**Background**

Hotels, campsites and pool service firms want a cordless tracked robot that cleans pool floors, steps and walls while nobody attends it. They own the machines and pay for their repairs. Most of that cost comes from water in the electrics and from worn parts that take hours to reach. This is a premium product: lasting long matters more than a low price.

**Goals**

- Clean pools up to 12 m long, at 10 m/min or more, and climb upright tiled walls.
- Run 2 h on a charge at a draw of 170 W; recharge within 5 h.
- Hold at least 1.5 L of dirt and keep back sand of 0.6 mm. Emptying needs no tools.
- Change every wearing part in the water without opening the dry compartment.

**Constraints**

- 1,500 a year.
- At most 510 x 460 x 360 mm and 24 kg, drained.
- IP68 at 10 m depth, in water at 5 to 35 °C with 4 ppm chlorine and 5,000 ppm salt.
- Only soft material may touch the liner where floor and wall meet.
- It is lifted out with trapped water, 260 N in all, by hand or by a round-topped pole hook that needs an opening 65 mm wide and 22 mm high.
- It charges at the existing wall dock, by induction at 4 A. The dock's axis lies on the robot's centre line, 116 mm above the surface it drives on. The receiving coil may lie at most 20 mm from the dock's upright face.
- A 12 mm test finger must not reach moving blades through the outlets. Opening the robot must stop them within 1 s.
- The maker has its own machining, sheet metal, moulding and electronics assembly, and regular suppliers for castings, rubber, springs, gears, textiles, coatings and motors.

---

## What the pool asks

Four loads size the robot:

- **Depth:** 10 m of water is 1 bar on every dry wall.
- **Lifting:** 260 N on the handle, 65 N on each of four bonnet catches.
- **A knock:** the full 260 N on one wheel.
- **Climbing:** the robot must weigh little under water and be pressed against the wall.

Repairs point the same way as depth. A turbine at 2,400 rpm makes 288,000 turns in a 2 h clean, and a shaft seal would wear on every one.

## Main choices

| Question | Chosen | Alternative | Why it loses |
|---|---|---|---|
| Torque into the water | Magnets through an unbroken wall | Shafts with lip seals | Four rotating seals at 1 bar, each a wearing part that can flood the hull |
| Pumping | Two turbines of opposite hand | One in the middle | Equal swept area needs about 79 x √2 = 112 mm, where the handle belongs, and its torque is unopposed |
| Dirt | Two baskets beside a waisted hull | One basket through the hull's middle | The hull becomes a ring with a second gasket loop |
| Dry hull | Glass-filled PP | Cast aluminium | Eight-pole magnets at 2,400 rpm induce eddy currents in a metal wall; salt attacks it |

## Track drive through the wall

Ten 18 x 6 mm magnets on a steel disc face ten in each rear wheel. Dry faces lie at y 107 and wet faces at 116.7, so the gap is 9.7 mm. I estimate 170 N of pull and slip at 5 N m; both need testing.

| Per track | N m |
|---|---|
| Climbing, clean to full filters (estimate) | 0.8 to 1.3 |
| Drive, rated for steady work | 3 |
| Current limit | 4 |
| Magnets slip (estimate) | 5 |

At 25 rpm the 150 mm wheel gives π x 0.15 x 25 = 11.8 m/min. A 6902 bearing in the motor bracket takes the magnets' pull, so none of it reaches the gearbox. The wheel runs on two plastic bushes on a 12 mm stainless stub axle. Its inner flange is the thrust face: 170 N on 186 mm² is 0.9 MPa.

The track is moulded 1% short and stretched on, which saves a tensioner. Its strands pull about 22 N each. Even with perfect grip, friction could pass only 44 N x 0.075 m = 3.3 N m, so the track has teeth.

## Water path and downforce

Brushes sweep dirt to two intakes 14 mm above the floor. Water lifts a rubber flap, passes the mesh and leaves through the top. Sleeves close the wheel openings, or water would enter there and miss the filters.

Each turbine motor gives 0.2 N m x 251 rad/s = 50 W. A ring magnet in a closed cup turns the propeller across a 6.2 mm gap. I estimate 18 N from the jets and 14 N from suction, pressing the robot to the surface.

## Just heavy enough to sink

The target is about 8 N under water. An 8 mm steel keel plate keeps the robot upright, but too low a centre of mass would peel it off a wall. So the keel has windows, and the heat blocks under the lid are steel. Foam fills the side pods and the rear face. The ballast plate's thickness sets the final trim in a tank.

## Soft parts first

The fins reach 95 mm from the axles and the tray's ends stay within 90 mm, so rubber meets floor and wall first. The bulged end faces come closest to a wall, 3 mm behind the fins' tips. Sideways the fins overhang the belt by 21 mm.

## Hull and seal

The walls are 4 mm. Floor ribs leave free spans of at most 35 mm, which see about 0.5 x 0.1 x 35²/4² = 3.8 MPa; the ribs themselves carry more and need a pressure test. The widest span without ribs is the side wall, 108 x 129 mm. As a clamped plate without its axle socket it sees 0.38 x 0.1 x 108²/4² = 28 MPa.

One silicone cord of 3 mm lies in a groove 2.3 mm deep, squeezed 23%. Twenty-six screws stand outside it, at most 70 mm apart. Depth presses the lid shut. A relief valve opens at 0.3 bar inside, and also serves as the leak test port.

## Pieces, materials, processes

At 1,500 a year, moulds pay for the shaped plastics. Flat metal is laser cut and needs no tooling.

| Pieces | Material | Process and what it asks |
|---|---|---|
| Hull, hull lid | PP-GF30 | Injection moulded; draft, and the hull's side features along four slide directions |
| Propellers, handle, bonnet clips | PP-GF30 | Injection moulded; straight pull |
| Bonnet, panels, end faces, tray, outlets, wheels, covers, coil cup | ASA | Injection moulded; even walls; wheel bores reamed |
| Filter baskets and lids; turn clips | PP; acetal | Injection moulded |
| Tracks, brushes; gasket | EPDM; silicone | Press moulded, each in one piece |
| Floats | Foam | Foamed in a closed mould |
| Flaps, meshes, battery pads | Silicone, woven PP, foam | Die cut |
| Chassis, ballast, heat blocks, rotor discs, backing rings | Mild steel S235 | Laser cut, zinc plated |
| Turbine plates, cages, shelf, carrier, strap | Aluminium 5052-H32 | Laser cut; carrier and strap bent |
| End strips | Stainless 316 | Laser cut, bent |
| Motor brackets | Aluminium 6061-T6 | Milled; bores in one set-up |
| Axles, propeller pins | Stainless 316 | Turned, knurled |
| Rotor hubs, turbine rotors | Steel 11SMnPb30 | Turned |
| Five boards | FR4 | Etched and populated |

Motors, battery, coil, magnets, bearings, bushes, valves, sensors, O-rings and screws are bought.

## Charging, heat and leads

The battery holds 25.9 x 17.5 = 453 Wh in 35 cells of 3.5 Ah. At about 50 g each they make up 1.75 kg of its 2.1 kg; the rest is case, board and fuse. The coil is potted in a cup outside the hull, and its stem seals on an O-ring. The coil's front lies 17.5 mm behind the fins' tips.

At full current a turbine motor loses about 25.9 x 2.7 − 50 = 20 W. Its plate leads this through two steel blocks and soft pads into the wet ceiling. The plastic is the bottleneck: 10 W x 0.004/(0.3 x 0.00285) = 47 K at each block.

There are fifteen leads, and only the coil's passes the hull's wall. Five go to the lid, long enough to lift it 80 mm and unplug them. A reed switch under the lid senses a magnet in the bonnet and cuts the supply of all four motors.

## Building and opening it

1. Press the axles into the hull. Screw the drives to the chassis and lower it in; add shelf, ballast and boards.
2. Fit coil, battery and strap, then side panels and tray.
3. Slide on the wheels with a guide against the magnets' pull; add tracks, covers, brushes and drain valves.
4. Plug the leads, close the lid and leak test through the valve.
5. Fit propellers, filters, bonnet, end faces and clips.

To empty it, the user swings four levers, lifts the bonnet and pulls out the baskets. Tracks come off after three screws in each wheel cover. Propellers are held by a clip on their pin.

## Check against the brief

| Target | Verdict |
|---|---|
| 12 m pools, 10 m/min | Speed met: 11.8 m/min; coverage to be tested |
| Climb tiled walls | To be tested; 8 N held by 32 N needs friction of at least 0.25 |
| 2 h at 170 W | Met by rated capacity: 453/170 = 2.7 h when new, and 0.8 x 453/170 = 2.1 h when aged to 80% of capacity, where 13.75 Ah would give only 1.7 h. In 5 °C water the battery gives less, to be tested with new and aged cells. The cold may ask for more capacity, and any added weight changes the trim |
| Recharge in 5 h | 17.5/4 = 4.4 h plus the final taper; to be tested |
| 1.5 L, 0.6 mm sand | Volume met: about 1.9 L. Sand missed: the mesh is 0.5 mm, but I estimate that a fifth of the flow leaks past the filters. Before release, rubber lips must close every joint on that path to 0.5 mm or less, and sand must then be tested; which joints leak has to be found first, and the bonnet may become stiffer to fit |
| Emptying without tools | Met: the four levers and each basket's two turn clips open by hand |
| Wearing parts outside the dry hull | Met for tracks, brushes, bushes and propellers; to be tested for the pressed-in axles and pins |
| 1,500 a year, premium | Processes suit the volume; not costed. Long life isn't shown: bushes and tracks need an endurance run in pool water |
| 510 x 460 x 360 mm | Met: 460 x 410 x 320 |
| 24 kg | Met: 21 kg |
| IP68, 10 m, pool water | To be tested, the side walls above all. First their 28 MPa must be compared with the creep strength of PP-GF30 at 35 °C; if that is lower, they need ribs |
| Soft contact at floor and wall | To be tested with the fins pressed: 5 mm margin at the tray, 3 mm at the end faces |
| 260 N lift | To be tested from handle through clips to hull |
| Hook opening 65 x 22 mm | Met: about 76 x 29 |
| Dock axis 116 mm, coil within 20 mm | Met: 116 and 17.5 |
| 12 mm finger | Met: widest grille slot 8.8 mm |
| Stop within 1 s | To be tested |

The model doesn't yet include two changes needed before release: the rubber lips and a lower current limit for the tracks.

These weak spots remain:

- A hot pool and full current load the turbine motors most, because of the plastic ceiling. In 35 °C water its inside reaches about 35 + 47 = 82 °C, and the motors more. Winding temperature and the ceiling's strength at that heat must be worked out before release; less current or larger blocks would help both.
- In a jam at 4 N m the teeth pull 53 N, more than both strands' tension, so one strand goes slack and may jump. The limit must drop to 3 N m, where they pull 40 N, and a jam then be tried.
- A small change of mass upsets the trim.
- The axles are pressed in, so a broken socket costs a hull. Its strength in the 260 N knock is still to be calculated and tested; stronger gussets are the remedy if it falls short.
- Reaching the electronics means taking off bonnet, filters, end strips and end faces before the lid's 26 screws.

design.py (build123d, millimetres) builds the pieces and their assembly, and ends with product, the parts list, where each made piece names the folder of its shop programs. Its other words: bodies: what moves as one, the first standing still; joins: how the copies of a body hold; joints: a tree, each at 0 in the pose drawn; after: joints that move first; holds_by: the pair that keeps a setting, or hand, or load; loose: taken away before the rest moves; flexible: thin and springy; stops: copies that meet at the end of a range; couples: gears, screws, belts and cables; rolls: how it runs on the floor; cables: drawn only; order: each copy with the way it comes from, and how far; show: about six seconds of the product at work; along: threaded on before the wire is fixed; limbs: a latch, tab or flap that bends as part of its piece; yearly: how many are made in a year; spec: the ratings, loads, sizes and flows of such a product; drives: what moves each axis; tools: tool points with their payload. Part 1 of 3:

FILE: design.py
"""A cordless tracked pool cleaner. Its sealed hull turns tracks and turbines through the wall, by magnets."""

import math
from functools import cache

from build123d import *


# Running gear
WHEELBASE, AXLE_Z, WHEEL_R = 270, 95, 75
AXLE_X = WHEELBASE / 2
TRACK_Y, BELT_W, BELT_T = 133, 51, 5
TRACK_SPAN = WHEELBASE - 4.8  # moulded 1% short: stretched on, each strand pulls about 22 N
FINS, FIN_H, FIN_ROOT, FIN_TIP, FIN_OVERHANG = 48, 15, 9, 2.4, 21
GUIDE_Y, GUIDE_W, GUIDE_H = 148.5, 6.5, 3  # rib inside the track
TRACK_TEETH, TOOTH_H, TOOTH_ROOT, TOOTH_TIP = 126, 2.6, 3.3, 2.8  # beside that rib, in mesh with the wheels
WHEEL_Y, WHEEL_TEETH, GAP_DEPTH, GAP_W = 115.5, 60, 3, 3.8  # the wheel's own heights count from its inner face
HUB_FROM, HUB_TO, HUB_D = 18.5, 55, 20
WEB_TOP, DRUM_TOP, DRUM_R = 32, 46, 71.5
COVER_AT, COVER_H, COVER_SEAT, COVER_NOTCHES = 40.5, 30.5, 19, 20
COVER_SCREW_R, COVER_SCREWS = 15.5, 3
AXLE_D, AXLE_PLAY, AXLE_SHANK, AXLE_COLLAR, COLLAR_D, AXLE_THREAD, SOCKET_Y = 12, 0.06, 15, 3, 19.5, 12, 130
SOCKET_RING, SOCKET_PAD = (19, 21), (29, 0.4)  # a ring ties the socket's gussets, and a tapered pad round it spreads a knock into the wall
PRESS = 0.06  # of a bush in its reamed bore, and of a shank in its moulded socket, where the knurl raises 0.3 more
END_FLOAT = 0.4  # of a wheel or propeller on its pin
AXLE_END = WHEEL_Y + HUB_TO + 1 + END_FLOAT - SOCKET_Y
WHEEL_BUSH = (12, 14, 15, 20)  # bore, outside, length, flange

# Shell
WALL, PANEL, SEAM = 3, 2.5, 0.5
BODY_X, BODY_Y, SPLIT_Z, FLOOR_Z = 214, 131, 52, 14
SHOULDER_R, SHOULDER_Z, LEDGE_Z, CORNER_R = 36, 140, 188, 6
TRAY_R = math.hypot(BODY_X - AXLE_X, AXLE_Z - SPLIT_Z)  # about the axles: 5 inside the fins' tips, so only the tracks touch between floor and wall
ARCH_R, SLEEVE_T, SLEEVE_GAP = 50, 2.3, 0.2  # round each wheel's hub a sleeve reaches to the hull, or water would enter here and miss the filters
POD_X, POD_Y, POD_TOP, POD_BOTTOM, POD_R = 87, 184, 164, 25, 78
BULGE_Z, BULGE_R, BULGE_X = 116, 56, 227
RIM_Z = 161.5
# Bonnet steps: half length, half width, corner, foot, lean, crown, radius lengthwise, edge
STEP = (195, 125.5, 20, RIM_Z, 1, 213, 1100, 4)
DECK = (189.5, 121, 34, 186, 8, 261, 1500, 16)
SPINE = (154, 58, 57, 232, 4, 282, 1500, 5)
DECK_CAMBER = 350
# Ribs on the hull's lid centre the bonnet before its ducts reach the blades. Place, top of the straight part, top, and slope back
END_RIBS, SIDE_RIBS, RIB_PLAY, RIM_CHAMFER = (55, 184, 200, 13), (AXLE_X, 190, 214, 19.5), 0.4, 1.2
KEY_MAGNET, KEY_Z, SWITCH_SCREW_Y = (12, 6), 231, 20  # in the bonnet, over a reed switch under the hull's lid
SWITCH_Y = 8  # the magnet stands over one blade of the reed, so that its field runs along it
TURBINE_X = 96
OUTLET_D, OUTLET_Z, OUTLET_TOP = 88.6, 264, 314
GRILLE_RINGS, GRILLE_BAR = (11.5, 22.5, 33.5), 2.2
OUTLET_LUG_R, OUTLET_LUG_ANGLE = 52, 36
HANDLE_R, HANDLE_DEPTH, HANDLE_W, HANDLE_Z, HANDLE_FOOT = 48, 8.5, 24, 266, 6
HANDLE_SCREWS = [(x * (HANDLE_R - HANDLE_DEPTH / 2), y * 6.5) for x in (1, -1) for y in (1, -1)]
CLIP_Y, CHANNEL_W, CHANNEL_X = 86, 47, 204
CLIP_PIN_X, CLIP_PIN_Z, CLIP_PIN_D, CLIP_TAIL, CLIP_SWING = 210.5, 126, 4, 19, 20.5
LUG_ROOT, LUG_X, LUG_T, LUG_SLOPE = 196, 199, 2.4, 26  # the bonnet's catches, so steep that the robot's weight draws the clips shut
HOOK_X, HOOK_PLAY, HOOK_SLOPE, HOOK_RISE = 196.4, 0.8, 36, 1.7
CLIP_SPRING = (8, 4.2, 0.3, 0.55)  # disc spring DIN 2093 B: outside, bore, thickness, free height
CLIP_HUB_D, SPRING_GAP = 8.5, 0.8  # a pair of them, squeezed into the gap at each end of a clip's hub, keeps the clip shut or open
STRIP_W, STRIP_T, STRIP_DEPTH, STRIP_FROM, STRIP_TO = 45, 1.2, 11, 42, 132
STRIP_TOE, STRIP_SLANT = 3.5, 12  # its cheeks' depth at the foot, and the height in which they grow out of the tray's curve
STRIP_SCREW_Z = (60, 92)
PANEL_SCREWS = [(x * 80, AXLE_Z + z * 27) for x in (1, -1) for z in (1, -1)]
TRAY_SCREWS = [(x * a, y * b) for a, b in ((160, 92), (60, 28)) for x in (1, -1) for y in (1, -1)]
BRUSH_TIP, BRUSH_ANGLE, BRUSH_L, BRUSH_T, BRUSH_FINGERS = (168, 1.6), 34, 136, 3, 14  # two make a plough, from the centre line to the intakes
BRUSH_FOOT, BRUSH_STUDS, BRUSH_STUD_D, BRUSH_BARB = (8, 2.5), (-48, -16, 16, 48), 5, 0.7
DRAIN_AT, DRAIN_D, DRAIN_WINDOWS, DRAIN_STEM = (116, 96), 42, (6, 18.5), 5

# Screws for plastics, 4.2 across
PILOT, CLEAR, BOSS = 3.4, 4.5, 8.6

# Dry hull and lid
HULL_X, HULL_Y, RECESS_X, WAIST_Y, HULL_WALL = 189, 114, 81, 52, 4
HULL_BOTTOM, HULL_RIM, FLANGE_W, FLANGE_T, SCREW_LINE = 24, 153, 11.5, 4.5, 6.5
GASKET_D, GROOVE_W, GROOVE_DEPTH, GASKET_LINE = 3, 4, 2.3, -0.3
LID_TOP, CUP_TOP, CUP_D, PIN_SEAT = 228, 242, 54, 254
LID_POSTS_Z, LIP_PLAY = LID_TOP - HULL_WALL - 12, 0.8
VALVE_X, VALVE_THREAD, VALVE_HEAD, VALVE_SEAL = 32, 10, (18, 7), (12, 1.5)
# One quarter of the lid's screws: x, y and the way from the wall to the screw
LID_SCREWS = [(HULL_X + SCREW_LINE, 33, 0), (HULL_X + SCREW_LINE, 100, 0), (AXLE_X + 35, HULL_Y + SCREW_LINE, 90), (AXLE_X - 35, HULL_Y + SCREW_LINE, 90),
              (RECESS_X - SCREW_LINE, 92, 180), (54, WAIST_Y + SCREW_LINE, 90), (0, WAIST_Y + SCREW_LINE, 90)]

# Chassis and what stands on it
CHASSIS_Z, CHASSIS_T, CHASSIS_X, CHASSIS_Y, CHASSIS_WAIST = 37, 8, 180, 105, (90, 40)
CHASSIS_TOP = CHASSIS_Z + CHASSIS_T
CHASSIS_SCREWS = [(100, 56), (-100, 56), (-100, -56), (100, -56), (168, 0), (-168, 0)]
CHASSIS_WINDOWS = [(-134, 52, 132), (0, 90, 40)]  # x, length, width
BALLAST_X, BALLAST_L, BALLAST_W, BALLAST_T, BALLAST_SCREW_Y = 142, 68, 196, 12, 92
CARRIER_Z = CHASSIS_TOP + BALLAST_T
SHEET_T, CARRIER_FRONT, CARRIER_TOP, CARRIER_NOTCH = 2, 182.3, 134, (36, 98)
HEAT_PAD, WALL_PAD_AT = (62, 46, 2.5), (56, 108)  # soft, against the wet walls
BATTERY, PAD_T, PAD_SQUEEZE = (135, 72, 97), 3, 1
STRAP_W, STRAP_FOOT, STRAP_SCREW, STRAP_TAB, STRAP_PLAY = 68, 90, (83, 22), (60, 16), 0.5
BATTERY_Z = CHASSIS_TOP + PAD_T - PAD_SQUEEZE
STRAP_Z = BATTERY_Z + BATTERY[2] + PAD_T - PAD_SQUEEZE
STANDOFF_D, STANDOFF_H, BOARD_T = 4.2, 8, 1.6
# Boards: length, width, and the holes' distance from the edges
MAIN_BOARD, MOTOR_BOARD, CHARGE_BOARD, BEACON_BOARD = (128, 66, 5), (96, 56, 5), (72, 66, 5), (80, 30, 5)
SHELF_BOARD_X, CARRIER_BOARD_X, TURBINE_BOARD_Y, CHARGE_BOARD_Y = -150, 143, -38, 50
GAP_PAD, DRIVER_PAD, GAP_PAD_AT = (38, 44, 7), (76, 24, 7), 3  # soft, under the charge board and the turbines' drivers
LEAD_CLIP = (12, 1.2, 5.4, 1)  # its pad's side and thickness, its ring's bore and wall
BEACON_X, BEACON_SCREW_Y, DESICCANT, DESICCANT_Z = 157, 34, (60, 50, 8), 78
LEAK_SENSOR_AT, LEAK_SENSOR, PROBE_D, PROBE_GAP = (-170, 42), (16, 30, 6), 7, 1  # its probe reaches into the stern's bilge, where a climb gathers the water
# Sockets, from the middle of their board
MAIN_SOCKETS = {"track signals": (-41, -27), "track power": (-22, -25), "battery": (-8, -25), "charger": (7, -25), "turbine power": (22, -25), "turbine signals": (41, -27),
                "water": (-46, 27), "leak": (-34, 27), "bonnet": (32, 27), "beacon": (44, 27)}
MOTOR_SOCKETS = {"motor A": (-28, -20), "power": (0, -20), "motor B": (28, -20), "signals": (0, 22)}
CHARGE_SOCKETS, BEACON_SOCKET = {"coil": (-28, 0), "output": (28, -12)}, (0, -9)

# Charging coil, potted in a cup behind the nose
COIL_D, COIL_T, COIL_LEAD_D = 86, 7, 4
NOSE_X, NOSE_R, NOSE_H, NOSE_WALL, NOSE_SCREW_Y = 203.5, 46, 10.5, 2, 52
STEM_D, STEM_L, STEM_SHOULDER, STEM_CORD, PORT_D, PORT_DEPTH = 14, 17, 11.2, 2.5, 18, 14.5  # the O-ring is squeezed 20%, and the lead's plug passes the port

# Track drive, from the gear motor's face outward
MOTOR_Y, MOTOR_D, GEARBOX_L, MOTOR_L, MOTOR_PILOT, MOTOR_PCD, GEAR_RATIO = 77, 42, 49, 27, 28, 35, 120
GEAR_SOCKET, TURBINE_SOCKET, SOCKET_OUT = 12 - GEARBOX_L - MOTOR_L, -44, 4  # behind each motor's face, and how far it stands out
SHAFT_D, SHAFT_L, KEY_W, KEYWAY_TO = 8, 19, 3, 5.4
BEARING, BEARING_AT, BEARING_SEAT, JOURNAL = (15, 28, 7), 5.5, 27.98, 15.01  # 6902, in an N7 bore and on a k6 journal
BRACKET_W, BRACKET_T, BRACKET_UP, BRACKET_FEET, BRACKET_HEAD, BRACKET_MOUTH = 52, 15, 26, 16, 19, 24.5
HUB_START, HUB_END, HUB_SHOULDER, HUB_FLANGE, CIRCLIP_GROOVE = 2.8, 23, 17.6, 28, (14.3, 1.1)
DISC_AT, DISC_D, DISC_T, DISC_SPIGOT, DISC_SCREW_R = 20, 92, 4, 14, 10.8
MAGNETS, MAGNET_D, MAGNET_H, MAGNET_R = 10, 18, 6, 36  # N42, poles alternating: 9.7 apart they pull 170 N and slip at 5 N m
CAGE_D, CAGE_BORE, MAGNET_PLAY = 83, 12, 0.15
TROUGH, TROUGH_FLOOR, POTTING_TOP = (26, 46), 2.2, 14

# Turbine but for the blades
TURBINE_MOTOR_L, TURBINE_PILOT, TURBINE_PCD, TURBINE_SHAFT = 60, 22, 32, (5, 24)
PLATE_T, PLATE_SCREW, PLATE_ARM = 3, (27, 26), (8, 42)
BLOCK_AT, BLOCK_T, BLOCK_CORNER, BLOCK_SCREW_X = (39, 68.5), 10, 8, 18  # from the turbine's axis
RING = (40, 20, 5)  # outside, bore, height: across the cup the rings pull 40 N and slip at 0.5 N m
ROTOR_Z, ROTOR_H, ROTOR_HUB, ROTOR_RIM, ROTOR_SPIGOT, SET_SCREW_Z = LID_POSTS_Z + 2, 19.3, 16, 3, 4, 7
PROP_Z, PROP_H, PROP_R, PROP_HUB_R, WET_RING = CUP_TOP + 2.5, 43, 39.5, 23, (41, 17, 9)
BLADES, BLADE_SWEEP, BLADE_FROM, BLADE_RISE = 3, 100, 25, 15
VENT_D, VENT_R, THRUST_WASHER = 4, 10, (12, 6.1, 1.5)
PIN_D, PIN_PLAY, PIN_SHANK, PIN_COLLAR, PIN_COLLAR_D, PIN_GROOVE, PROP_BUSH = 6, 0.05, 10, 1.5, 11.5, (5, 0.8), (6, 8, 10, 12)
PIN_GROOVE_Z = PROP_Z + PROP_H + 1 + END_FLOAT - PIN_SEAT
PIN_END, PROP_TUBE = PIN_GROOVE_Z + 2.6, PIN_SEAT + PIN_COLLAR + THRUST_WASHER[2] + 1 - PROP_Z

# Filters
FILTER_Y, FILTER_L, FILTER_W, FILTER_H, FILTER_WALL, FILTER_DRAFT = 92.5, 132, 54, 183, 2, 0.7
FILTER_Z, WINDOWS_Z, WINDOW, WINDOW_BAR = FLOOR_Z + WALL, 105, (35, 32), 4
INTAKE_L, INTAKE_W, INTAKE_H, SPIGOT_H = 110, 34, 25, 10
SEAT_PLAY, SEAT_RIB, SEAT_END_RIBS, SEAT_SIDE_RIBS = 0.5, (13, 33), (12, 12), (27, 8.2)  # the ribs' straight part and height; their place and slope back
MESH_T, FLAP_T, FLAP_HOLE, STUD_D, STUD_HEAD, STUD_Y, TURN_CLIP_X = 0.5, 3, 3.2, 3, (6, 1.2), 9, 72
TURN_STUB, DRAG_CORD, DRAG_GAP = 5, 1.5, 1.15  # a turn clip's screw seats on the stub; an O-ring in the gap presses the clip down
TURN_CLIP_L, NUB_D, NUB_H = 10, 2.6, 0.4  # shut, its nub lies in a dimple of the lid


def half_section(*points, blends=()):
    """A face through (r, z) points, to revolve about z; blends are the corners that are rounded."""
    with BuildSketch(Plane.XZ) as face:
        Polygon(*points, align=None)
        for corner in blends:
            fillet(face.vertices().sort_by_distance(corner)[0], 1)
    return face.sketch


def post(d, height, lean=0.6):
    """A drafted boss or core pin, d across at z = 0; a negative height hangs down."""
    with BuildPart() as part:
        revolve(half_section((0, 0), (d / 2, 0), (d / 2 - abs(height) * math.tan(math.radians(lean)), height), (0, height)), Axis.Z)
    return part.part


def block(length, width, height, corner=0, lean=0.6):
    """A drafted rib, pad or pocket that stands on z = 0; a negative height hangs down."""
    with BuildPart() as part:
        with BuildSketch(Plane.XY if height > 0 else -Plane.XY):
            RectangleRounded(length, width, corner) if corner else Rectangle(length, width)
        extrude(amount=abs(height), taper=lean)
    return part.part


def lead_rib(straight, height, run, t):
    """A rib along +x that leads a piece home: its edge stands on x = 0, and slopes back above the straight part."""
    with BuildPart() as rib:
        with BuildSketch(Plane.XZ):
            Polygon((0, 0), (run + 2, 0), (run + 1.4, height), (run, height), (straight * math.tan(math.radians(STEP[4])), straight), align=None)
        extrude(amount=t, both=True)
        add(block(4 * run, t, height), mode=Mode.INTERSECT)
    return rib.part


def fours(x, y):
    return [(x, y), (-x, y), (-x, -y), (x, -y)]


def rib_places(x, y, z, turn):
    """Four mirrored places; the first looks along turn."""
    return [Pos(sx * x, sy * y, z) * Rot(0, 0, (turn if sx > 0 else 180 - turn) * sy) for sx, sy in fours(1, 1)]


def polar(r, count, start=0):
    return [(r * math.cos(math.radians(start + 360 * k / count)), r * math.sin(math.radians(start + 360 * k / count))) for k in range(count)]


def level(z, spots):
    return [(x, y, z) for x, y in spots]


def facing_x(x):
    """Seen from the front: its own x is y, its own y is z."""
    return Plane.YZ.offset(x)


def facing_y(y):
    """Seen from the left: its own x is -x, its own y is z."""
    return Plane(origin=(0, y, 0), x_dir=(-1, 0, 0), z_dir=(0, 1, 0))


# ---------------------------------------------------------------- bonnet


def bonnet_step(sizes, inset, camber=0):
    half_x, half_y, corner, foot, lean, crown, sweep_r, edge = sizes
    with BuildPart() as step:
        with Locations((0, 0, foot)):
            add(block(2 * (half_x - inset), 2 * (half_y - inset), crown + 2 - foot, corner - inset, lean))
        with Locations((0, 0, crown - sweep_r)):
            if camber:
                with Locations(Rot(90, 0, 0)):
                    Torus(sweep_r - camber, camber - inset, mode=Mode.INTERSECT)
            else:
                Cylinder(sweep_r - inset, 4 * half_y, rotation=(90, 0, 0), mode=Mode.INTERSECT)
        fillet(step.faces().sort_by(Axis.Z)[-1].edges(), edge - inset)
    return step.part


@cache
def bonnet_form(inset):
    """The bonnet as a solid, inset from its skin."""
    with BuildPart() as form:
        add(bonnet_step(DECK, inset, DECK_CAMBER))
        add(bonnet_step(SPINE, inset))
        fillet([e for e in form.edges(Select.NEW) if e.center().Z > SPINE[3] + 5], 4 + inset)
        add(bonnet_step(STEP, inset))
    return form.part


def outlet_screws():
    reach, side = OUTLET_LUG_R * math.cos(math.radians(OUTLET_LUG_ANGLE)), OUTLET_LUG_R * math.sin(math.radians(OUTLET_LUG_ANGLE))
    return fours(TURBINE_X - reach, side)


def handle_pocket(grow, depth):
    with BuildPart() as pockets:
        with Locations(*[(x * (HANDLE_R - HANDLE_DEPTH / 2 - 0.4), 0, SPINE[5] + 1) for x in (1, -1)]):
            add(block(HANDLE_DEPTH + 2.6 + 2 * grow, HANDLE_W + 1 + 2 * grow, HANDLE_Z - SPINE[5] - 1 - depth, 1 + grow, 0.8))
    return pockets.part


def lug_top(x):
    return RIM_Z + LUG_T + (x - LUG_ROOT) * math.tan(math.radians(LUG_SLOPE))


def make_bonnet():
    key_r, key_top = KEY_MAGNET[0] / 2 + 0.1, KEY_Z + KEY_MAGNET[1]
    with BuildPart() as seats:  # ribbed seat of the handle, bosses of the outlets and tube of the magnet
        add(handle_pocket(2.2, WALL))
        revolve(half_section((key_r + 0.3, KEY_Z), (key_r + 1.3, KEY_Z), (key_r + 1.8, SPINE[5]), (key_r - 0.8, SPINE[5]), (key_r - 0.35, key_top), (key_r, key_top), (key_r + 0.05, KEY_Z + 0.4)), Axis.Z)
        with Locations(*level(SPINE[5], outlet_screws())):
            add(post(BOSS + 0.4, OUTLET_Z + WALL - SPINE[5]))
        with Locations((0, 7, SPINE[5]), (0, -7, SPINE[5])):
            add(block(2 * (HANDLE_R - HANDLE_DEPTH) - 4, 2, HANDLE_Z + 4 - SPINE[5]))
        with Locations(*level(SPINE[5], fours(HANDLE_R - HANDLE_DEPTH + 2, 35))):
            add(block(2.2, 43, HANDLE_Z - 2 - SPINE[5]))
        add(bonnet_form(WALL / 2), mode=Mode.INTERSECT)
    with BuildPart() as bonnet:
        add(bonnet_form(0))
        chamfer(bonnet.faces().sort_by(Axis.Z)[0].edges(), RIM_CHAMFER)
        add(bonnet_form(WALL), mode=Mode.SUBTRACT)
        add(seats.part)
        add(handle_pocket(0, 0), mode=Mode.SUBTRACT)
        with Locations((TURBINE_X, 0, SPINE[5]), (-TURBINE_X, 0, SPINE[5])):
            Cylinder(OUTLET_D / 2 + 0.1, 24, mode=Mode.SUBTRACT)
        with Locations(*level(HANDLE_Z, HANDLE_SCREWS)):
            Cylinder(2, 2 * WALL + 1, mode=Mode.SUBTRACT)
        with Locations(*level(OUTLET_Z + WALL, outlet_screws())):
            add(post(PILOT, 10.6), mode=Mode.SUBTRACT)
        with BuildSketch(*[Plane(origin=(0, y, 0), x_dir=(x, 0, 0), z_dir=(0, -x, 0)) for x, y in fours(1, CLIP_Y)]):  # lugs for the clips
            Polygon((STEP[0] - 2, RIM_Z), (LUG_X, RIM_Z), (LUG_X, lug_top(LUG_X)), (LUG_ROOT, lug_top(LUG_ROOT)), (STEP[0] - 2, lug_top(LUG_ROOT)), align=None)
        extrude(amount=19, both=True)
    return bonnet.part


def handle_arch(r):
    """A half round on short upright legs."""
    with BuildPart() as arch:
        with BuildSketch(Plane.XZ):
            with BuildLine():
                Polyline((r, HANDLE_FOOT), (r, 0), (-r, 0), (-r, HANDLE_FOOT))
                ThreePointArc((-r, HANDLE_FOOT), (0, HANDLE_FOOT + r), (r, HANDLE_FOOT))
            make_face()
        extrude(amount=2 * HANDLE_R, both=True)
    return arch.part


def make_handle():
    """A half ring of U section; its feet stand on z = 0."""
    inner, height = HANDLE_R - HANDLE_DEPTH, HANDLE_FOOT + HANDLE_R + 1
    with BuildPart() as hollow:
        add(handle_arch(HANDLE_R - WALL))
        add(block(2 * inner + 1.2, HANDLE_W - 2 * WALL, height, lean=0.6), mode=Mode.INTERSECT)
    with BuildPart() as handle:
        add(handle_arch(HANDLE_R))
        add(handle_arch(inner), mode=Mode.SUBTRACT)
        add(block(3 * HANDLE_R, HANDLE_W, height, lean=0.8), mode=Mode.INTERSECT)
        fillet([e for e in handle.edges() if e.length > 2.5 * HANDLE_R], 2.5)
        add(hollow.part, mode=Mode.SUBTRACT)
        with Locations(*HANDLE_SCREWS, *polar(HANDLE_R - HANDLE_DEPTH / 2, 2)):  # the middle holes only core the legs
            add(post(2.9, 15.5), mode=Mode.SUBTRACT)
    return handle.part


def make_outlet():
    """Duct and grille; the lugs point to -x."""
    h, r = OUTLET_TOP - OUTLET_Z, OUTLET_D / 2
    top_r = r - 0.7
    with BuildPart() as outlet:
        revolve(half_section((r - 1, 0), (r, 0), (top_r, h - 1), (top_r - 1, h), (top_r - WALL, h), (r - WALL, 4)), Axis.Z)
        with BuildSketch(Plane.XY.offset(h)):
            for ring in reversed(GRILLE_RINGS):
                Circle(ring + GRILLE_BAR / 2)
                Circle(ring - GRILLE_BAR / 2, mode=Mode.SUBTRACT)
            with PolarLocations(0, 2, 45, 180):
                Rectangle(2 * GRILLE_RINGS[0], GRILLE_BAR)
            for near, far, start in ((GRILLE_RINGS[0], GRILLE_RINGS[2], 0), (GRILLE_RINGS[2], top_r - 2, 22.5)):
                with PolarLocations((near + far) / 2, 8, start):
                    Rectangle(far - near, GRILLE_BAR)
        extrude(amount=-WALL)
        with BuildSketch():
            with PolarLocations(OUTLET_LUG_R, 2, 180 - OUTLET_LUG_ANGLE, 2 * OUTLET_LUG_ANGLE, endpoint=True):
                Circle(5)
                Rectangle(OUTLET_LUG_R - r + 1, 10, align=(Align.MAX, Align.CENTER))
                Circle(CLEAR / 2, mode=Mode.SUBTRACT)
            Circle(r - 0.6, mode=Mode.SUBTRACT)
        extrude(amount=WALL)
    return outlet.part


# ---------------------------------------------------------------- panels and tray


def side_outline(plane, inset):
    """The body from the side: upright ends, round shoulders and an arched ledge."""
    centre = BODY_X - SHOULDER_R
    rise = LEDGE_Z - SHOULDER_Z - SHOULDER_R
    turn = 2 * math.atan(rise / centre)
    r = SHOULDER_R - inset
    meet = (centre + r * math.sin(turn), SHOULDER_Z + r * math.cos(turn))
    with BuildSketch(plane) as outline:
        with BuildLine():
            Polyline((-centre - r, SHOULDER_Z), (-centre - r, 20), (centre + r, 20), (centre + r, SHOULDER_Z))
            RadiusArc((centre + r, SHOULDER_Z), meet, -r)
            ThreePointArc(meet, (0, LEDGE_Z - inset), (-meet[0], meet[1]))
            RadiusArc((-meet[0], meet[1]), (-centre - r, SHOULDER_Z), -r)
        make_face()
    return outline.sketch


def pod_outline(plane, inset, bottom=20):
    with BuildSketch(plane) as outline:
        with Locations((0, bottom)):
            Rectangle(2 * (POD_X - inset), POD_TOP - inset - bottom, align=(Align.CENTER, Align.MIN))
        with Locations((AXLE_X, AXLE_Z), (-AXLE_X, AXLE_Z)):
            Circle(POD_R + inset, mode=Mode.SUBTRACT)
    return outline.sketch


@cache
def side_form(inset):
    wrap = CLIP_Y + CHANNEL_W / 2
    with BuildPart() as pod:
        extrude(pod_outline(facing_y(BODY_Y - 4), inset), amount=POD_Y - inset - BODY_Y + 4, taper=0.8)
        if not inset:
            chamfer(pod.faces().sort_by(Axis.Y)[-1].edges(), 1)
    with BuildPart() as form:
        extrude(side_outline(facing_y(wrap), inset), amount=BODY_Y - inset - wrap, taper=1.2)
        rim = [e for e in form.faces().sort_by(Axis.Y)[-1].edges() if e.center().Z > SPLIT_Z]
        chamfer(rim, 0.65 * (CORNER_R - inset)) if inset else fillet(rim, CORNER_R)
        add(pod.part)
    return form.part


def bonnet_opening():
    with BuildPart() as opening:
        with BuildSketch(Plane.XY.offset(RIM_Z - 2)):
            RectangleRounded(2 * (STEP[0] + SEAM), 2 * (STEP[1] + SEAM), STEP[2] + SEAM)
        extrude(amount=50)
    return opening.part


def hub_sleeves():
    """From the left panel to the hull, whose corners their ends follow."""
    length = BODY_Y - HULL_Y + 10
    with BuildPart() as sleeve:
        revolve(half_section((ARCH_R, 0), (ARCH_R + SLEEVE_T, 0), (ARCH_R + SLEEVE_T, -PANEL), (ARCH_R + SLEEVE_T - 0.3, -length), (ARCH_R + 0.3, -length), (ARCH_R, -PANEL)), Axis.Z)
    with BuildPart() as sleeves:
        with Locations(*[facing_y(BODY_Y).location * Pos(x, AXLE_Z) for x in (AXLE_X, -AXLE_X)]):
            add(sleeve.part)
        add(hull_form(-SLEEVE_GAP), mode=Mode.SUBTRACT)
    return sleeves.part


def make_side_panel():
    """The left one: the wall behind the wheels, and the pod between them."""
    with BuildPart() as panel:
        add(side_form(0))
        add(side_form(PANEL), mode=Mode.SUBTRACT)
        split(bisect_by=Plane.XY.offset(SPLIT_Z))
        add(bonnet_opening(), mode=Mode.SUBTRACT)
        with BuildSketch(facing_y(BODY_Y)):
            with Locations((AXLE_X, AXLE_Z), (-AXLE_X, AXLE_Z)):
                Circle(ARCH_R)
            with Locations(*PANEL_SCREWS):
                Circle(CLEAR / 2 + 0.25)
        extrude(amount=-2 * PANEL, mode=Mode.SUBTRACT)
        add(hub_sleeves())
    return panel.part


def make_side_float():
    """Closed-cell foam that fills a pod."""
    knee, heel = AXLE_X - POD_R + 7, POD_BOTTOM + WALL + 1
    with BuildPart() as foam:
        extrude(pod_outline(facing_y(BODY_Y - 2), PANEL + 0.5, SPLIT_Z + 0.5), amount=POD_Y - PANEL - BODY_Y + 2, taper=1.2)
        with BuildSketch(facing_y(BODY_Y - 2)):
            Polygon((-knee, SPLIT_Z + 5), (-knee, heel + 14), (17 - knee, heel), (knee - 17, heel), (knee, heel + 14), (knee, SPLIT_Z + 5), align=None)
        extrude(amount=POD_Y - BODY_Y - 3, taper=1.2)
    return foam.part


@cache
def end_form(inset):
    half = CLIP_Y - CHANNEL_W / 2 - inset
    with BuildPart() as bulge:
        with BuildSketch(Plane.XZ):
            with BuildLine():
                rim, top = (BODY_X - 6 - inset, BULGE_Z + BULGE_R - inset), (BULGE_X - inset, BULGE_Z)
                Polyline(top, (STEP[0] - 5, BULGE_Z), (STEP[0] - 5, rim[1] + 1), rim)
                Spline(rim, (BODY_X + 1.5 - inset * 0.8, BULGE_Z + BULGE_R - 5.5 - inset * 0.6), (BULGE_X - 3 - inset, BULGE_Z + 30), top, tangents=((1, 0, 0), (0, -1, 0)))
            make_face()
        revolve(axis=Axis((0, 0, BULGE_Z), (1, 0, 0)))
    with BuildPart() as form:
        extrude(side_outline(Plane.XZ, inset), amount=CLIP_Y, both=True)
        with Locations(facing_x(STEP[0] - 5).location * Pos(0, 100)):
            add(block(2 * half, 200, 30, lean=1), mode=Mode.INTERSECT)
        add(bulge.part)
    return form.part


def make_end_face():
    """The front one: a bulged middle, and the floors of the two clip channels."""
    back = CHANNEL_X - PANEL
    with BuildPart() as face:
        add(end_form(0))
        split(bisect_by=Plane.XY.offset(SPLIT_Z))
        with BuildSketch(facing_x(back)):
            with Locations((0, SPLIT_Z)):
                Rectangle(2 * CLIP_Y + CHANNEL_W - 2 * SEAM, SHOULDER_Z + 5 - SPLIT_Z, align=(Align.CENTER, Align.MIN))
            with Locations((CLIP_Y, STRIP_FROM + 1), (-CLIP_Y, STRIP_FROM + 1)):
                Rectangle(CHANNEL_W - 2 * SEAM, 10, align=(Align.CENTER, Align.MIN))
        extrude(amount=PANEL)
        add(end_form(PANEL), mode=Mode.SUBTRACT)
        with Locations((back, 0, RIM_Z + 2)):  # room for the hull's flange
            Box(20, 4 * CLIP_Y, RIM_Z, align=(Align.MAX, Align.CENTER, Align.MAX), mode=Mode.SUBTRACT)
        split(bisect_by=facing_x(STEP[0] + SEAM))
        with BuildSketch(facing_x(back)):
            with Locations(*[(y * CLIP_Y, z) for y in (1, -1) for z in STRIP_SCREW_Z]):
                Circle(CLEAR / 2 + 0.25)
        extrude(amount=PANEL, mode=Mode.SUBTRACT)
    return face.part


def make_end_float():
    """Closed-cell foam behind the rear face."""
    with BuildPart() as foam:
        add(end_form(PANEL))
        split(bisect_by=facing_x(CHANNEL_X - 2))
        split(bisect_by=Plane.XY.offset(SPLIT_Z + 1))
    return foam.part


def make_end_strip():
    """A channel with its back on z = 0; x runs up it from the clip's pin."""
    foot = STRIP_FROM - CLIP_PIN_Z
    with BuildPart() as strip:
        with BuildSketch(facing_x(foot)) as section:
            Rectangle(STRIP_W, STRIP_DEPTH, align=(Align.CENTER, Align.MIN))
            with Locations((0, STRIP_T)):
                Rectangle(STRIP_W - 2 * STRIP_T, STRIP_DEPTH, align=(Align.CENTER, Align.MIN), mode=Mode.SUBTRACT)
            fillet(section.vertices().group_by(Axis.Y)[1], STRIP_T)
            fillet(section.vertices().group_by(Axis.Y)[0], 2 * STRIP_T)
        extrude(amount=STRIP_TO - STRIP_FROM)
        with BuildSketch(Plane.XZ):
            Polygon((foot, STRIP_TOE), (foot + STRIP_SLANT, STRIP_DEPTH), (foot, STRIP_DEPTH), align=None)
        extrude(amount=STRIP_W, both=True, mode=Mode.SUBTRACT)
        with Locations(*[(z - CLIP_PIN_Z, 0) for z in STRIP_SCREW_Z]):
            Hole(CLEAR / 2)
        with Locations((0, 0, CLIP_PIN_X - CHANNEL_X)):
            Cylinder(CLIP_PIN_D / 2 + 0.1, 2 * STRIP_W, rotation=(90, 0, 0), mode=Mode.SUBTRACT)
    return strip.part


def make_clip():
    """A lever about y: its hook swings over the bonnet's lug until its nose meets the bonnet, and a push on its tail opens it."""
    cx, cz, half = BODY_X - SHOULDER_R - CLIP_PIN_X, SHOULDER_Z - CLIP_PIN_Z, CHANNEL_W / 2 - SEAM
    with BuildPart() as clip:
        for y, draft in ((0, 0), (half, 0.22)):
            outer, inner = SHOULDER_R + 0.8 - draft, SHOULDER_R - 2 + draft
            nose, hook, seat = STEP[0] - CLIP_PIN_X + draft, HOOK_X - CLIP_PIN_X, lug_top(HOOK_X) + HOOK_PLAY - CLIP_PIN_Z + draft
            tip = (nose, cz + math.sqrt(outer**2 - (nose - cx) ** 2))
            throat = (cx + math.sqrt(inner**2 - (seat + HOOK_RISE - cz) ** 2), seat + HOOK_RISE)
            with BuildSketch(Plane.XZ.offset(y)):
                with BuildLine():
                    Polyline((cx + inner, cz), (cx + inner, draft - CLIP_TAIL), (cx + outer, draft - CLIP_TAIL), (cx + outer, cz))
                    RadiusArc((cx + outer, cz), tip, -outer)
                    Polyline(tip, (nose, seat + 4.5), (hook - 0.6 + draft, seat), (hook, seat), (hook + HOOK_RISE / math.tan(math.radians(HOOK_SLOPE)), throat[1]), throat)
                    RadiusArc(throat, (cx + inner, cz), inner)
                make_face()
        loft(ruled=True)
        with Locations(Plane.XZ):
            add(post(CLIP_HUB_D, half - 0.5))
            with Locations((cx, cz)):
                with PolarLocations(SHOULDER_R + 1, 6, -12, 45, endpoint=True):  # grip ribs
                    add(block(2.4, 2.8, half - 0.5))
        mirror(about=Plane.XZ)
        with Locations(*[(0, y * STRIP_W - y * (STRIP_T + SPRING_GAP), STRIP_TO - CLIP_PIN_Z + 2.5) for y in (1, -1)]):  # clears the strip's cheeks and the springs
            Box(20, STRIP_W, 30, align=(Align.CENTER, Align.CENTER, Align.MAX), mode=Mode.SUBTRACT)
        with BuildSketch():  # the pin's grooves bite in the middle of the bore; its ends turn in the strip
            r = CLIP_PIN_D / 2
            Polygon((0, -half), (r + 0.17, -half), (r, -5), (r, 5), (r + 0.17, half), (0, half), align=None)
        revolve(axis=Axis.Y, mode=Mode.SUBTRACT)
    return clip.part


@cache
def tray_form(inset):
    low, slant = FLOOR_Z + inset, 0.4 * inset
    with BuildPart() as pods:
        knee, heel = AXLE_X - POD_R + 12 - inset, POD_BOTTOM + inset
        with BuildSketch(Plane.XZ) as outline:
            Polygon((-knee - 0.5, SPLIT_Z), (-knee, 41 + slant), (20 - knee - inset + slant, heel), (knee + inset - slant - 20, heel), (knee, 41 + slant), (knee + 0.5, SPLIT_Z), align=None)
            fillet(outline.vertices().filter_by_position(Axis.Y, 0, SPLIT_Z - 1), 10 - inset)
        extrude(amount=POD_Y, both=True)
        with Locations((0, 0, SPLIT_Z)):
            add(block(2 * POD_X, 2 * (POD_Y - inset), -SPLIT_Z, lean=2), mode=Mode.INTERSECT)
    with BuildPart() as form:
        with BuildSketch(Plane.XZ) as outline:
            with Locations((0, AXLE_Z)):
                SlotCenterToCenter(WHEELBASE, 2 * (TRAY_R - inset))
            with Locations((0, low)):
                Rectangle(3 * BODY_X, SPLIT_Z - low, align=(Align.CENTER, Align.MIN), mode=Mode.INTERSECT)
            fillet(outline.vertices().group_by(Axis.Y)[0], 12 - inset)
        extrude(amount=BODY_Y, both=True)
        with Locations((0, 0, SPLIT_Z)):
            add(block(3 * BODY_X, 2 * (BODY_Y - inset), -SPLIT_Z, lean=1.5), mode=Mode.INTERSECT)
        sides = form.faces().sort_by(Axis.Y)
        fillet([e for f in (sides[0], sides[-1]) for e in f.edges() if e.center().Z < SPLIT_Z - 1], CORNER_R - inset)
        add(pods.part)
    return form.part


def brush_places(z):
    turn = math.radians(BRUSH_ANGLE)
    return rib_places(BRUSH_TIP[0] - BRUSH_L / 2 * math.cos(turn), BRUSH_TIP[1] + BRUSH_L / 2 * math.sin(turn), z, -BRUSH_ANGLE)


def tray_notches():
    """The wheels' arches, and the places where the end strips reach down into the rim."""
    with BuildPart() as notches:
        with Locations((AXLE_X, 0, AXLE_Z), (-AXLE_X, 0, AXLE_Z)):
            Cylinder(ARCH_R + SLEEVE_T + SLEEVE_GAP, 2 * BODY_Y + 6, rotation=(90, 0, 0))
        with Locations(*level(AXLE_Z - ARCH_R, fours(AXLE_X, BODY_Y - WALL / 2)[::2])):  # room for the stump of a side panel's gate
            add(block(9, 2 * WALL, -SLEEVE_T - 1, lean=5))
        with Locations(*level(SPLIT_Z, fours(BODY_X, CLIP_Y))):
            add(block(2 * (BODY_X - CHANNEL_X + PANEL), CHANNEL_W, STRIP_FROM - SEAM - SPLIT_Z, lean=3))
    return notches.part


def make_tray():
    intakes, floor = [(0, FILTER_Y), (0, -FILTER_Y)], FLOOR_Z + WALL
    half_l, half_w = (size / 2 - FILTER_H * math.tan(math.radians(FILTER_DRAFT)) + SEAT_PLAY for size in (FILTER_L, FILTER_W))
    with BuildPart() as seat:  # a filter's spigot, and the ribs that lead the filter onto it
        add(block(INTAKE_L - 0.6, INTAKE_W - 0.6, SPIGOT_H, 5.7, 1.5))
        chamfer(seat.faces().sort_by(Axis.Z)[-1].edges(), 0.8)
        with Locations(*rib_places(half_l, SEAT_END_RIBS[0], 0, 0)):
            add(lead_rib(*SEAT_RIB, SEAT_END_RIBS[1], 2.2))
        with Locations(*rib_places(SEAT_SIDE_RIBS[0], half_w, 0, 90)):
            add(lead_rib(*SEAT_RIB, SEAT_SIDE_RIBS[1], 2.2))
    with BuildSketch() as drain:  # four windows round the stem of an umbrella valve
        Circle(DRAIN_WINDOWS[1])
        with PolarLocations(0, 2, 0, 180):
            Rectangle(DRAIN_D, WALL, mode=Mode.SUBTRACT)
        Circle(DRAIN_WINDOWS[0], mode=Mode.SUBTRACT)
        Circle(DRAIN_STEM / 2)
    with BuildPart() as tray:
        add(tray_form(0))
        add(tray_form(WALL), mode=Mode.SUBTRACT)
        with Locations(*level(floor, intakes)):
            add(seat.part)
        with Locations(*level(FLOOR_Z, intakes)):
            add(block(INTAKE_L - 4.4, INTAKE_W - 4.4, WALL + SPIGOT_H, 3.8, 1.5), mode=Mode.SUBTRACT)
        add(tray_notches(), mode=Mode.SUBTRACT)
        with Locations((0, 0, floor)):  # room for the stump of the hull's gate
            add(post(8, -0.8, 5), mode=Mode.SUBTRACT)
        with BuildSketch(Plane.XY.offset(FLOOR_Z)):
            with Locations(*TRAY_SCREWS):
                Circle(CLEAR / 2 + 0.5)
            with Locations(*[place * Pos(x, 0) for place in brush_places(0) for x in BRUSH_STUDS]):
                Circle(BRUSH_STUD_D / 2 + 0.05)
            with Locations(*fours(*DRAIN_AT)):
                add(drain.sketch)
        extrude(amount=WALL, mode=Mode.SUBTRACT)
    return tray.part


def make_brush():
    """A rubber comb that sweeps dirt toward an intake. Its foot lies under z = 0; its studs snap into the tray from outside."""
    (width, t), r = BRUSH_FOOT, BRUSH_STUD_D / 2
    with BuildPart() as stud:
        revolve(half_section((0, 0), (r, 0), (r, WALL), (r + BRUSH_BARB, WALL), (r + BRUSH_BARB, WALL + 0.6), (r - 1, WALL + 3.5), (0, WALL + 3.5)), Axis.Z)
    with BuildPart() as brush:
        with BuildSketch(facing_x(0)):
            Polygon((-1, -FLOOR_Z), (1, -FLOOR_Z), (BRUSH_T / 2, 0), (-BRUSH_T / 2, 0), align=None)
        extrude(amount=BRUSH_L / 2, both=True)
        Box(BRUSH_L - width, width, t, align=(Align.CENTER, Align.CENTER, Align.MAX))
        with Locations(*[(x, 0) for x in BRUSH_STUDS]):
            add(stud.part)
        with Locations((0, 0, -FLOOR_Z)):
            with GridLocations(BRUSH_L / BRUSH_FINGERS, 0, BRUSH_FINGERS - 1, 1):
                Box(1.1, 2 * BRUSH_T, 14, mode=Mode.SUBTRACT)
    return brush.part


# ---------------------------------------------------------------- tracks and wheels


def fin_places():
    """Even steps along the belt's outside, each with its y pointing outward."""
    r = WHEEL_R + BELT_T
    half, centre = TRACK_SPAN + math.pi * r, TRACK_SPAN / 2
    places = []
    for k in range(FINS // 2):
        run = 2 * half * k / FINS - centre
        if run < 0:
            place = Pos(centre + run, r)
        elif run < math.pi * r:
            place = Pos(centre, 0) * Rot(0, 0, -math.degrees(run / r)) * Pos(0, r)
        else:
            place = Pos(centre - run + math.pi * r, -r) * Rot(0, 0, 180)
        places += [place, Rot(0, 0, 180) * place]
    return places


def tooth_places():
    """Along the belt's inside, each with its y pointing inward. Round the wheels they close up to the wheels' pitch."""
    bent, straight = WHEEL_TEETH // 2, (TRACK_TEETH - WHEEL_TEETH) // 2
    half = [Pos(TRACK_SPAN * ((k + 0.5) / straight - 0.5), -WHEEL_R) for k in range(straight)]
    half += [Pos(TRACK_SPAN / 2, 0) * Rot(0, 0, 180 * (k + 0.5) / bent) * Pos(0, -WHEEL_R) for k in range(bent)]
    return half + [Rot(0, 0, 180) * place for place in half]


def make_track():
    """70 Shore A, drawn at its free length, so into the wheels that stretch it; z runs outward from its inner edge."""
    with BuildPart() as fin:
        with BuildSketch():
            Polygon((-FIN_ROOT / 2, -1), (FIN_ROOT / 2, -1), (FIN_TIP / 2, FIN_H), (-FIN_TIP / 2, FIN_H), align=None)
        extrude(amount=BELT_W)
        for z, root, tip, foot in ((BELT_W, 7, FIN_TIP, 0.5), (BELT_W + FIN_OVERHANG, 2, 1.4, 2)):  # the finger that overhangs
            with BuildSketch(Plane.XY.offset(z)):
                Polygon((-root / 2, foot - BELT_T), (root / 2, foot - BELT_T), (tip / 2, FIN_H), (-tip / 2, FIN_H), align=None)
        loft(ruled=True)
    with BuildPart() as track:
        with BuildSketch():
            SlotCenterToCenter(TRACK_SPAN, 2 * (WHEEL_R + BELT_T))
            SlotCenterToCenter(TRACK_SPAN, 2 * WHEEL_R, mode=Mode.SUBTRACT)
        extrude(amount=BELT_W)
        with BuildSketch(Plane.XY.offset(GUIDE_Y - TRACK_Y)):
            SlotCenterToCenter(TRACK_SPAN, 2 * WHEEL_R + 2)
            SlotCenterToCenter(TRACK_SPAN, 2 * (WHEEL_R - GUIDE_H), mode=Mode.SUBTRACT)
        extrude(amount=GUIDE_W)
        with BuildSketch():
            with Locations(*tooth_places()):
                Polygon((-TOOTH_ROOT / 2, -0.5), (TOOTH_ROOT / 2, -0.5), (TOOTH_TIP / 2, TOOTH_H), (-TOOTH_TIP / 2, TOOTH_H), align=None)
        extrude(amount=GUIDE_Y - TRACK_Y)
        with Locations(*fin_places()):
            add(fin.part)
    return track.part


def cover_screws():
    return polar(COVER_SCREW_R, COVER_SCREWS, -90)


def magnet_ribs():
    """Across the trough's floor: they lead each magnet into its seat, and keep it from its neighbours."""
    with BuildPart() as ribs:
        with Locations((0, 0, TROUGH_FLOOR)):
            with PolarLocations(MAGNET_R, MAGNETS, 180 / MAGNETS):
                add(block(TROUGH[1] - TROUGH[0] + 2.4, 3.2, MAGNET_H - 1.4, lean=9))
    return ribs.part


def make_wheel():
    """The toothed drum, with a ring trough for the magnets on its inner side; z runs outward."""
    bore, hub, web, rim = WHEEL_BUSH[1] / 2, HUB_D / 2, WEB_TOP - WALL, WHEEL_R - GAP_DEPTH - 2
    inner, outer = TROUGH
    with BuildPart() as wheel:
        revolve(half_section(
            (bore, HUB_FROM), (inner - 2.9, HUB_FROM), (inner - 2.5, 0), (outer + 2.5, 0), (outer + 3, web), (rim - 0.2, web), (rim, HUB_FROM),
            (WHEEL_R - 0.15, HUB_FROM), (WHEEL_R, WEB_TOP), (DRUM_R + 0.1, WEB_TOP), (DRUM_R - 0.1, DRUM_TOP - 1), (DRUM_R - 0.8, DRUM_TOP), (DRUM_R - 2.6, DRUM_TOP), (DRUM_R - 2.8, WEB_TOP),
            (outer + 0.5, WEB_TOP), (outer, TROUGH_FLOOR), (inner, TROUGH_FLOOR), (inner - 0.4, HUB_FROM + WALL), (hub + 0.4, HUB_FROM + WALL), (hub, HUB_TO), (bore, HUB_TO),
            blends=[(inner - 2.9, HUB_FROM), (outer + 3, web), (rim - 0.2, web), (DRUM_R - 2.8, WEB_TOP), (hub + 0.4, HUB_FROM + WALL)]), Axis.Z)
        with Locations((0, 0, HUB_FROM - 0.1)):
            with PolarLocations(WHEEL_R, WHEEL_TEETH, 180 / WHEEL_TEETH):
                add(block(2 * GAP_DEPTH, GAP_W, WEB_TOP - HUB_FROM + 0.2), mode=Mode.SUBTRACT)
        with Locations((0, 0, WEB_TOP)):
            with PolarLocations((outer + DRUM_R) / 2, 12, 15):
                add(block(DRUM_R - outer - 3, 2, 9))
        with Locations((0, 0, HUB_FROM + WALL)):
            with PolarLocations(COVER_SCREW_R, COVER_SCREWS, -90):
                add(post(BOSS + 0.2, COVER_AT + COVER_SEAT - HUB_FROM - WALL, 0.55))
            with PolarLocations(hub + 1, COVER_SCREWS, -90):
                add(block(4, 3.4, HUB_TO - HUB_FROM - WALL - 2))
        with Locations(*level(COVER_AT + COVER_SEAT, cover_screws())):
            add(post(PILOT, -16), mode=Mode.SUBTRACT)
        with Locations(*level(HUB_FROM, cover_screws())):  # the bosses are cored from behind
            add(post(4.4, 22), mode=Mode.SUBTRACT)
        add(magnet_ribs())
        with Locations(*level(TROUGH_FLOOR - 1, polar(MAGNET_R, MAGNETS))):  # seats of the magnets
            Cylinder(MAGNET_D / 2 + MAGNET_PLAY, 1, align=(Align.CENTER, Align.CENTER, Align.MIN), mode=Mode.SUBTRACT)
    return wheel.part


def cover_notches():
    with BuildPart() as notches:
        with PolarLocations(WHEEL_R - 1, COVER_NOTCHES, 180 / COVER_NOTCHES):
            add(block(7, 8, 5, lean=3))
    return notches.part


def make_wheel_cover():
    """The outer half of the drum, a dished cup; its notched mouth is on z = 0."""
    r, h = WHEEL_R, COVER_H
    with BuildPart() as cover:
        with BuildSketch(Plane.XZ) as section:
            Polygon((r - 3.2, 0), (r, 0), (r - 0.3, h), (58, h), (57, h - 0.7), (49, h - 1), (47, h - 1.7), (0, h - 3), (0, h - 3 - WALL), (58, h - WALL), (r - 3.5, h - WALL), align=None)
            fillet(section.vertices().group_by(Axis.Y)[-1].sort_by(Axis.X)[-1], 3.5)
        revolve(axis=Axis.Z)
        add(cover_notches(), mode=Mode.SUBTRACT)
        with Locations(*level(h - 4, cover_screws())):
            add(post(13.4, COVER_SEAT - h + 4, 1))
        with Locations(*level(h, cover_screws())):
            add(post(9.2, COVER_SEAT + PANEL - h, 1), mode=Mode.SUBTRACT)
            Hole(CLEAR / 2)
    return cover.part


def make_stub_axle():
    """A knurled shank below z = 0, a thrust collar, and the journal."""
    r, shank, end = (AXLE_D - AXLE_PLAY) / 2, (AXLE_D + PRESS) / 2, AXLE_END
    with BuildPart() as axle:
        revolve(half_section((0, -AXLE_SHANK), (shank - 0.8, -AXLE_SHANK), (shank, 0.8 - AXLE_SHANK), (shank, 0), (COLLAR_D / 2, 0), (COLLAR_D / 2, AXLE_COLLAR), (r, AXLE_COLLAR), (r, end - 0.6), (r - 0.6, end), (0, end)), Axis.Z)
        with Locations((0, 0, end)):
            Hole(2.5, AXLE_THREAD)
            Hole(2.1, AXLE_THREAD + 3)
    return axle.part


def make_backing_ring():
    with BuildPart() as ring:
        with BuildSketch():
            Circle(TROUGH[1] - 0.5)
            Circle(TROUGH[0] + 1, mode=Mode.SUBTRACT)
        extrude(amount=DISC_T)
    return ring.part


def make_potting():
    """The resin round the magnets of a driven wheel."""
    inner, outer = TROUGH
    with BuildPart() as resin:
        revolve(half_section((inner, TROUGH_FLOOR), (outer, TROUGH_FLOOR), (outer + 0.2, POTTING_TOP), (inner - 0.25, POTTING_TOP)), Axis.Z)
        with Locations(*level(TROUGH_FLOOR - 1, polar(MAGNET_R, MAGNETS))):
            Cylinder(MAGNET_D / 2, MAGNET_H, align=(Align.CENTER, Align.CENTER, Align.MIN), mode=Mode.SUBTRACT)
        with Locations((0, 0, TROUGH_FLOOR - 1 + MAGNET_H)):
            add(make_backing_ring(), mode=Mode.SUBTRACT)
        add(magnet_ribs(), mode=Mode.SUBTRACT)
    return resin.part


# ---------------------------------------------------------------- dry hull


def waisted(plane, half_x, half_y, recess_x, waist_y, outer_r, inner_r):
    """Two chambers and a waist; the filters stand in the recesses."""
    with BuildSketch(plane) as plan:
        Rectangle(2 * half_x, 2 * half_y)
        with Locations((0, half_y), (0, -half_y)):
            Rectangle(2 * recess_x, 2 * (half_y - waist_y), mode=Mode.SUBTRACT)
        fillet([v for v in plan.vertices() if abs(v.Y) < half_y - 1], inner_r)
        fillet([v for v in plan.vertices() if abs(v.Y) > half_y - 0.01], outer_r)
    return plan.sketch

def hull_plan(plane, grow, corner=10):
    return waisted(plane, HULL_X + grow, HULL_Y + grow, RECESS_X - grow, WAIST_Y + grow, corner + grow, 16 - grow)


def lid_screws():
    places = {(sx * x, sy * y): Rot(0, 0, (way if sx > 0 else 180 - way) * sy) for x, y, way in LID_SCREWS for sx, sy in fours(1, 1)}
    return [Pos(*spot) * way for spot, way in places.items()]


@cache
def hull_form(inset):
    with BuildPart() as form:
        extrude(hull_plan(-Plane.XY.offset(HULL_RIM), -inset), amount=HULL_RIM - HULL_BOTTOM - inset, taper=0.6)
        fillet(form.faces().sort_by(Axis.Z)[0].edges(), 8 - inset)
    return form.part


def make_hull():
    floor, under = HULL_BOTTOM + HULL_WALL, HULL_RIM - FLANGE_T
    sides = [Pos(x, 0, AXLE_Z) * Rot(-90 * math.copysign(1, y), 0, 0) for x, y in fours(AXLE_X, 1)]
    ends, nose = [Rot(0, 0, turn) * facing_x(HULL_X - 2).location for turn in (0, 180)], facing_x(NOSE_X).location * Pos(0, BULGE_Z)
    with BuildPart() as port:
        seat, throat = PORT_D / 2, STEM_D / 2 + 0.15
        revolve(half_section((0, 0), (seat + 0.8, 0), (seat + 0.12, -2), (seat, -PORT_DEPTH), (throat + 0.06, -PORT_DEPTH), (throat, -PORT_DEPTH - 6), (0, -PORT_DEPTH - 6)), Axis.Z)
    with BuildPart() as lug:
        add(post(BOSS, -10))
        with Locations((-SCREW_LINE / 2 - 1, 0)):
            add(block(SCREW_LINE + 2, 3, -10))
    with BuildPart() as socket:  # blind, with six gussets inside a ring
        (inner, outer), pad, root, top = SOCKET_RING, HULL_Y + SOCKET_PAD[1], HULL_Y - 2, SOCKET_Y - 1
        revolve(half_section((inner - 0.2, root), (SOCKET_PAD[0], root), (SOCKET_PAD[0], HULL_Y - 1), (outer + 3, pad), (outer + 0.2, pad), (outer, top), (inner, top)), Axis.Z)
        with Locations((0, 0, root)):
            add(post(HUB_D + 0.4, SOCKET_Y - root))
            with PolarLocations(14, 6):
                add(block(12, 3, top - root))
    with BuildPart() as inside:  # floor ribs, posts of the chassis, and blind caps over the tray's screws
        with Locations(*level(floor - 1, [(0, y) for y in (-74, -56, -28, 0, 28, 56, 74)])):
            add(block(2 * HULL_X, 3, CHASSIS_Z - floor))
        with Locations(*level(floor - 1, [(x, 0) for x in (-AXLE_X, -35, 35, AXLE_X)])):
            add(block(3, 2 * HULL_Y, CHASSIS_Z - floor))
        with Locations(*level(floor - 1, CHASSIS_SCREWS)):
            add(post(BOSS + 0.4, CHASSIS_Z - floor + 1))
        with Locations(*level(floor - 1, TRAY_SCREWS)):
            add(post(BOSS + 1, 7))
        add(hull_form(HULL_WALL / 2), mode=Mode.INTERSECT)
    with BuildPart() as hull:
        add(hull_form(0))
        extrude(hull_plan(Plane.XY.offset(under), FLANGE_W), amount=FLANGE_T)
        with Locations(*[Pos(0, 0, under) * place for place in lid_screws()]):
            add(lug.part)
        with Locations(*sides):
            add(socket.part)
        with Locations(*[facing_y(HULL_Y - 10).location * Pos(x, z) for x, z in PANEL_SCREWS], *[Rot(0, 0, 180) * facing_y(HULL_Y - 10).location * Pos(x, z) for x, z in PANEL_SCREWS]):
            add(post(BOSS + 0.4, BODY_Y - PANEL - HULL_Y + 10))
        with Locations(*ends):  # posts of the end strips
            with Locations(*[(y * CLIP_Y, z) for y in (1, -1) for z in STRIP_SCREW_Z]):
                add(post(BOSS + 0.2, CHANNEL_X - PANEL - HULL_X + 2))
        with Locations(*[Pos(0, 0, under) * place * Pos(-3.5, 0) for place in lid_screws() if abs(place.position.Y) < HULL_Y - 30 or abs(place.position.X) > HULL_X]):  # ribs of the ends and the waist
            add(block(13, 3.9, HULL_BOTTOM + 16 - under, lean=0.55))
        with Locations(ends[0] * Pos(0, BULGE_Z)):  # port and posts of the coil's cup
            add(post(PORT_D + 6, NOSE_X - HULL_X + 2))
            with Locations(*polar(NOSE_SCREW_Y, 2)):
                add(post(BOSS + 0.2, NOSE_X - HULL_X + 2))
        for d, spots in ((BOSS + 0.2, TRAY_SCREWS), (5, [(0, 0)])):  # posts of the tray; the middle one is the gate
            with Locations(*level(HULL_BOTTOM + 1, spots)):
                add(post(d, FLOOR_Z + WALL - HULL_BOTTOM - 1))
        with Locations(*level(HULL_BOTTOM + 1, CHASSIS_SCREWS)):  # blind caps under the chassis screws
            add(post(BOSS, -3.6))
        add(hull_form(HULL_WALL), mode=Mode.SUBTRACT)
        add(inside.part)
        with BuildSketch(Plane.XY.offset(HULL_RIM)):  # gasket groove
            add(hull_plan(Plane.XY, GASKET_LINE + GROOVE_W / 2))
            add(hull_plan(Plane.XY, GASKET_LINE - GROOVE_W / 2), mode=Mode.SUBTRACT)
        extrude(amount=-GROOVE_DEPTH, mode=Mode.SUBTRACT)
        with Locations(*[Pos(0, 0, HULL_RIM) * place for place in lid_screws()]):
            add(post(PILOT, -12.5, 0.3), mode=Mode.SUBTRACT)
        with Locations(*level(CHASSIS_Z, CHASSIS_SCREWS)):
            add(post(PILOT, -11.8, 0.3), mode=Mode.SUBTRACT)
        with Locations(*level(FLOOR_Z + WALL, TRAY_SCREWS)):
            add(post(PILOT, 14, 0.3), mode=Mode.SUBTRACT)
        with Locations(*[side * Pos(0, 0, SOCKET_Y) for side in sides]):
            CounterSinkHole(AXLE_D / 2, AXLE_D / 2 + 0.5, AXLE_SHANK + 0.6, 90)
        with Locations(*[Rot(0, 0, turn) * facing_y(BODY_Y - PANEL).location * Pos(x, z) for turn in (0, 180) for x, z in PANEL_SCREWS]):
            add(post(PILOT, -21, 0.3), mode=Mode.SUBTRACT)
        with Locations(*[Rot(0, 0, turn) * facing_x(CHANNEL_X - PANEL).location * Pos(y * CLIP_Y, z) for turn in (0, 180) for y in (1, -1) for z in STRIP_SCREW_Z]):
            add(post(PILOT, -13, 0.3), mode=Mode.SUBTRACT)
        with Locations(nose):
            add(port.part, mode=Mode.SUBTRACT)
            with Locations(*polar(NOSE_SCREW_Y, 2)):
                add(post(PILOT, HULL_X - NOSE_X - 0.5, 0.3), mode=Mode.SUBTRACT)
    return hull.part


def make_gasket():
    """An endless cord, drawn at its free size; its middle plane is z = 0."""
    with BuildPart() as gasket:
        with BuildSketch(Plane.XY.offset(-GASKET_D / 2)):
            add(hull_plan(Plane.XY, GASKET_LINE + GASKET_D / 2))
            add(hull_plan(Plane.XY, GASKET_LINE - GASKET_D / 2), mode=Mode.SUBTRACT)
        extrude(amount=GASKET_D)
        faces = gasket.faces().sort_by(Axis.Z)
        fillet(faces[0].edges() + faces[-1].edges(), GASKET_D / 2 - 0.2)
    return gasket.part


@cache
def lid_form(inset):
    with BuildPart() as form:
        extrude(hull_plan(Plane.XY.offset(HULL_RIM), -6 - inset, 28), amount=LID_TOP - HULL_RIM - inset, taper=4)
        fillet(form.faces().sort_by(Axis.Z)[-1].edges(), 10 - inset)
        with Locations(*level(LID_TOP - 8, [(TURBINE_X, 0), (-TURBINE_X, 0)])):  # closed cups over the dry rotors
            add(post(CUP_D + 0.6 - 1.5 * inset, CUP_TOP - LID_TOP + 8 - inset * PANEL / HULL_WALL, 1))
    return form.part


def plate_screws():
    return [(side * TURBINE_X + x, y) for side in (1, -1) for x, y in fours(*PLATE_SCREW)]


def sensor_screws():
    return fours(BEACON_X, BEACON_SCREW_Y) + [(0, SWITCH_Y + y * SWITCH_SCREW_Y) for y in (1, -1)]
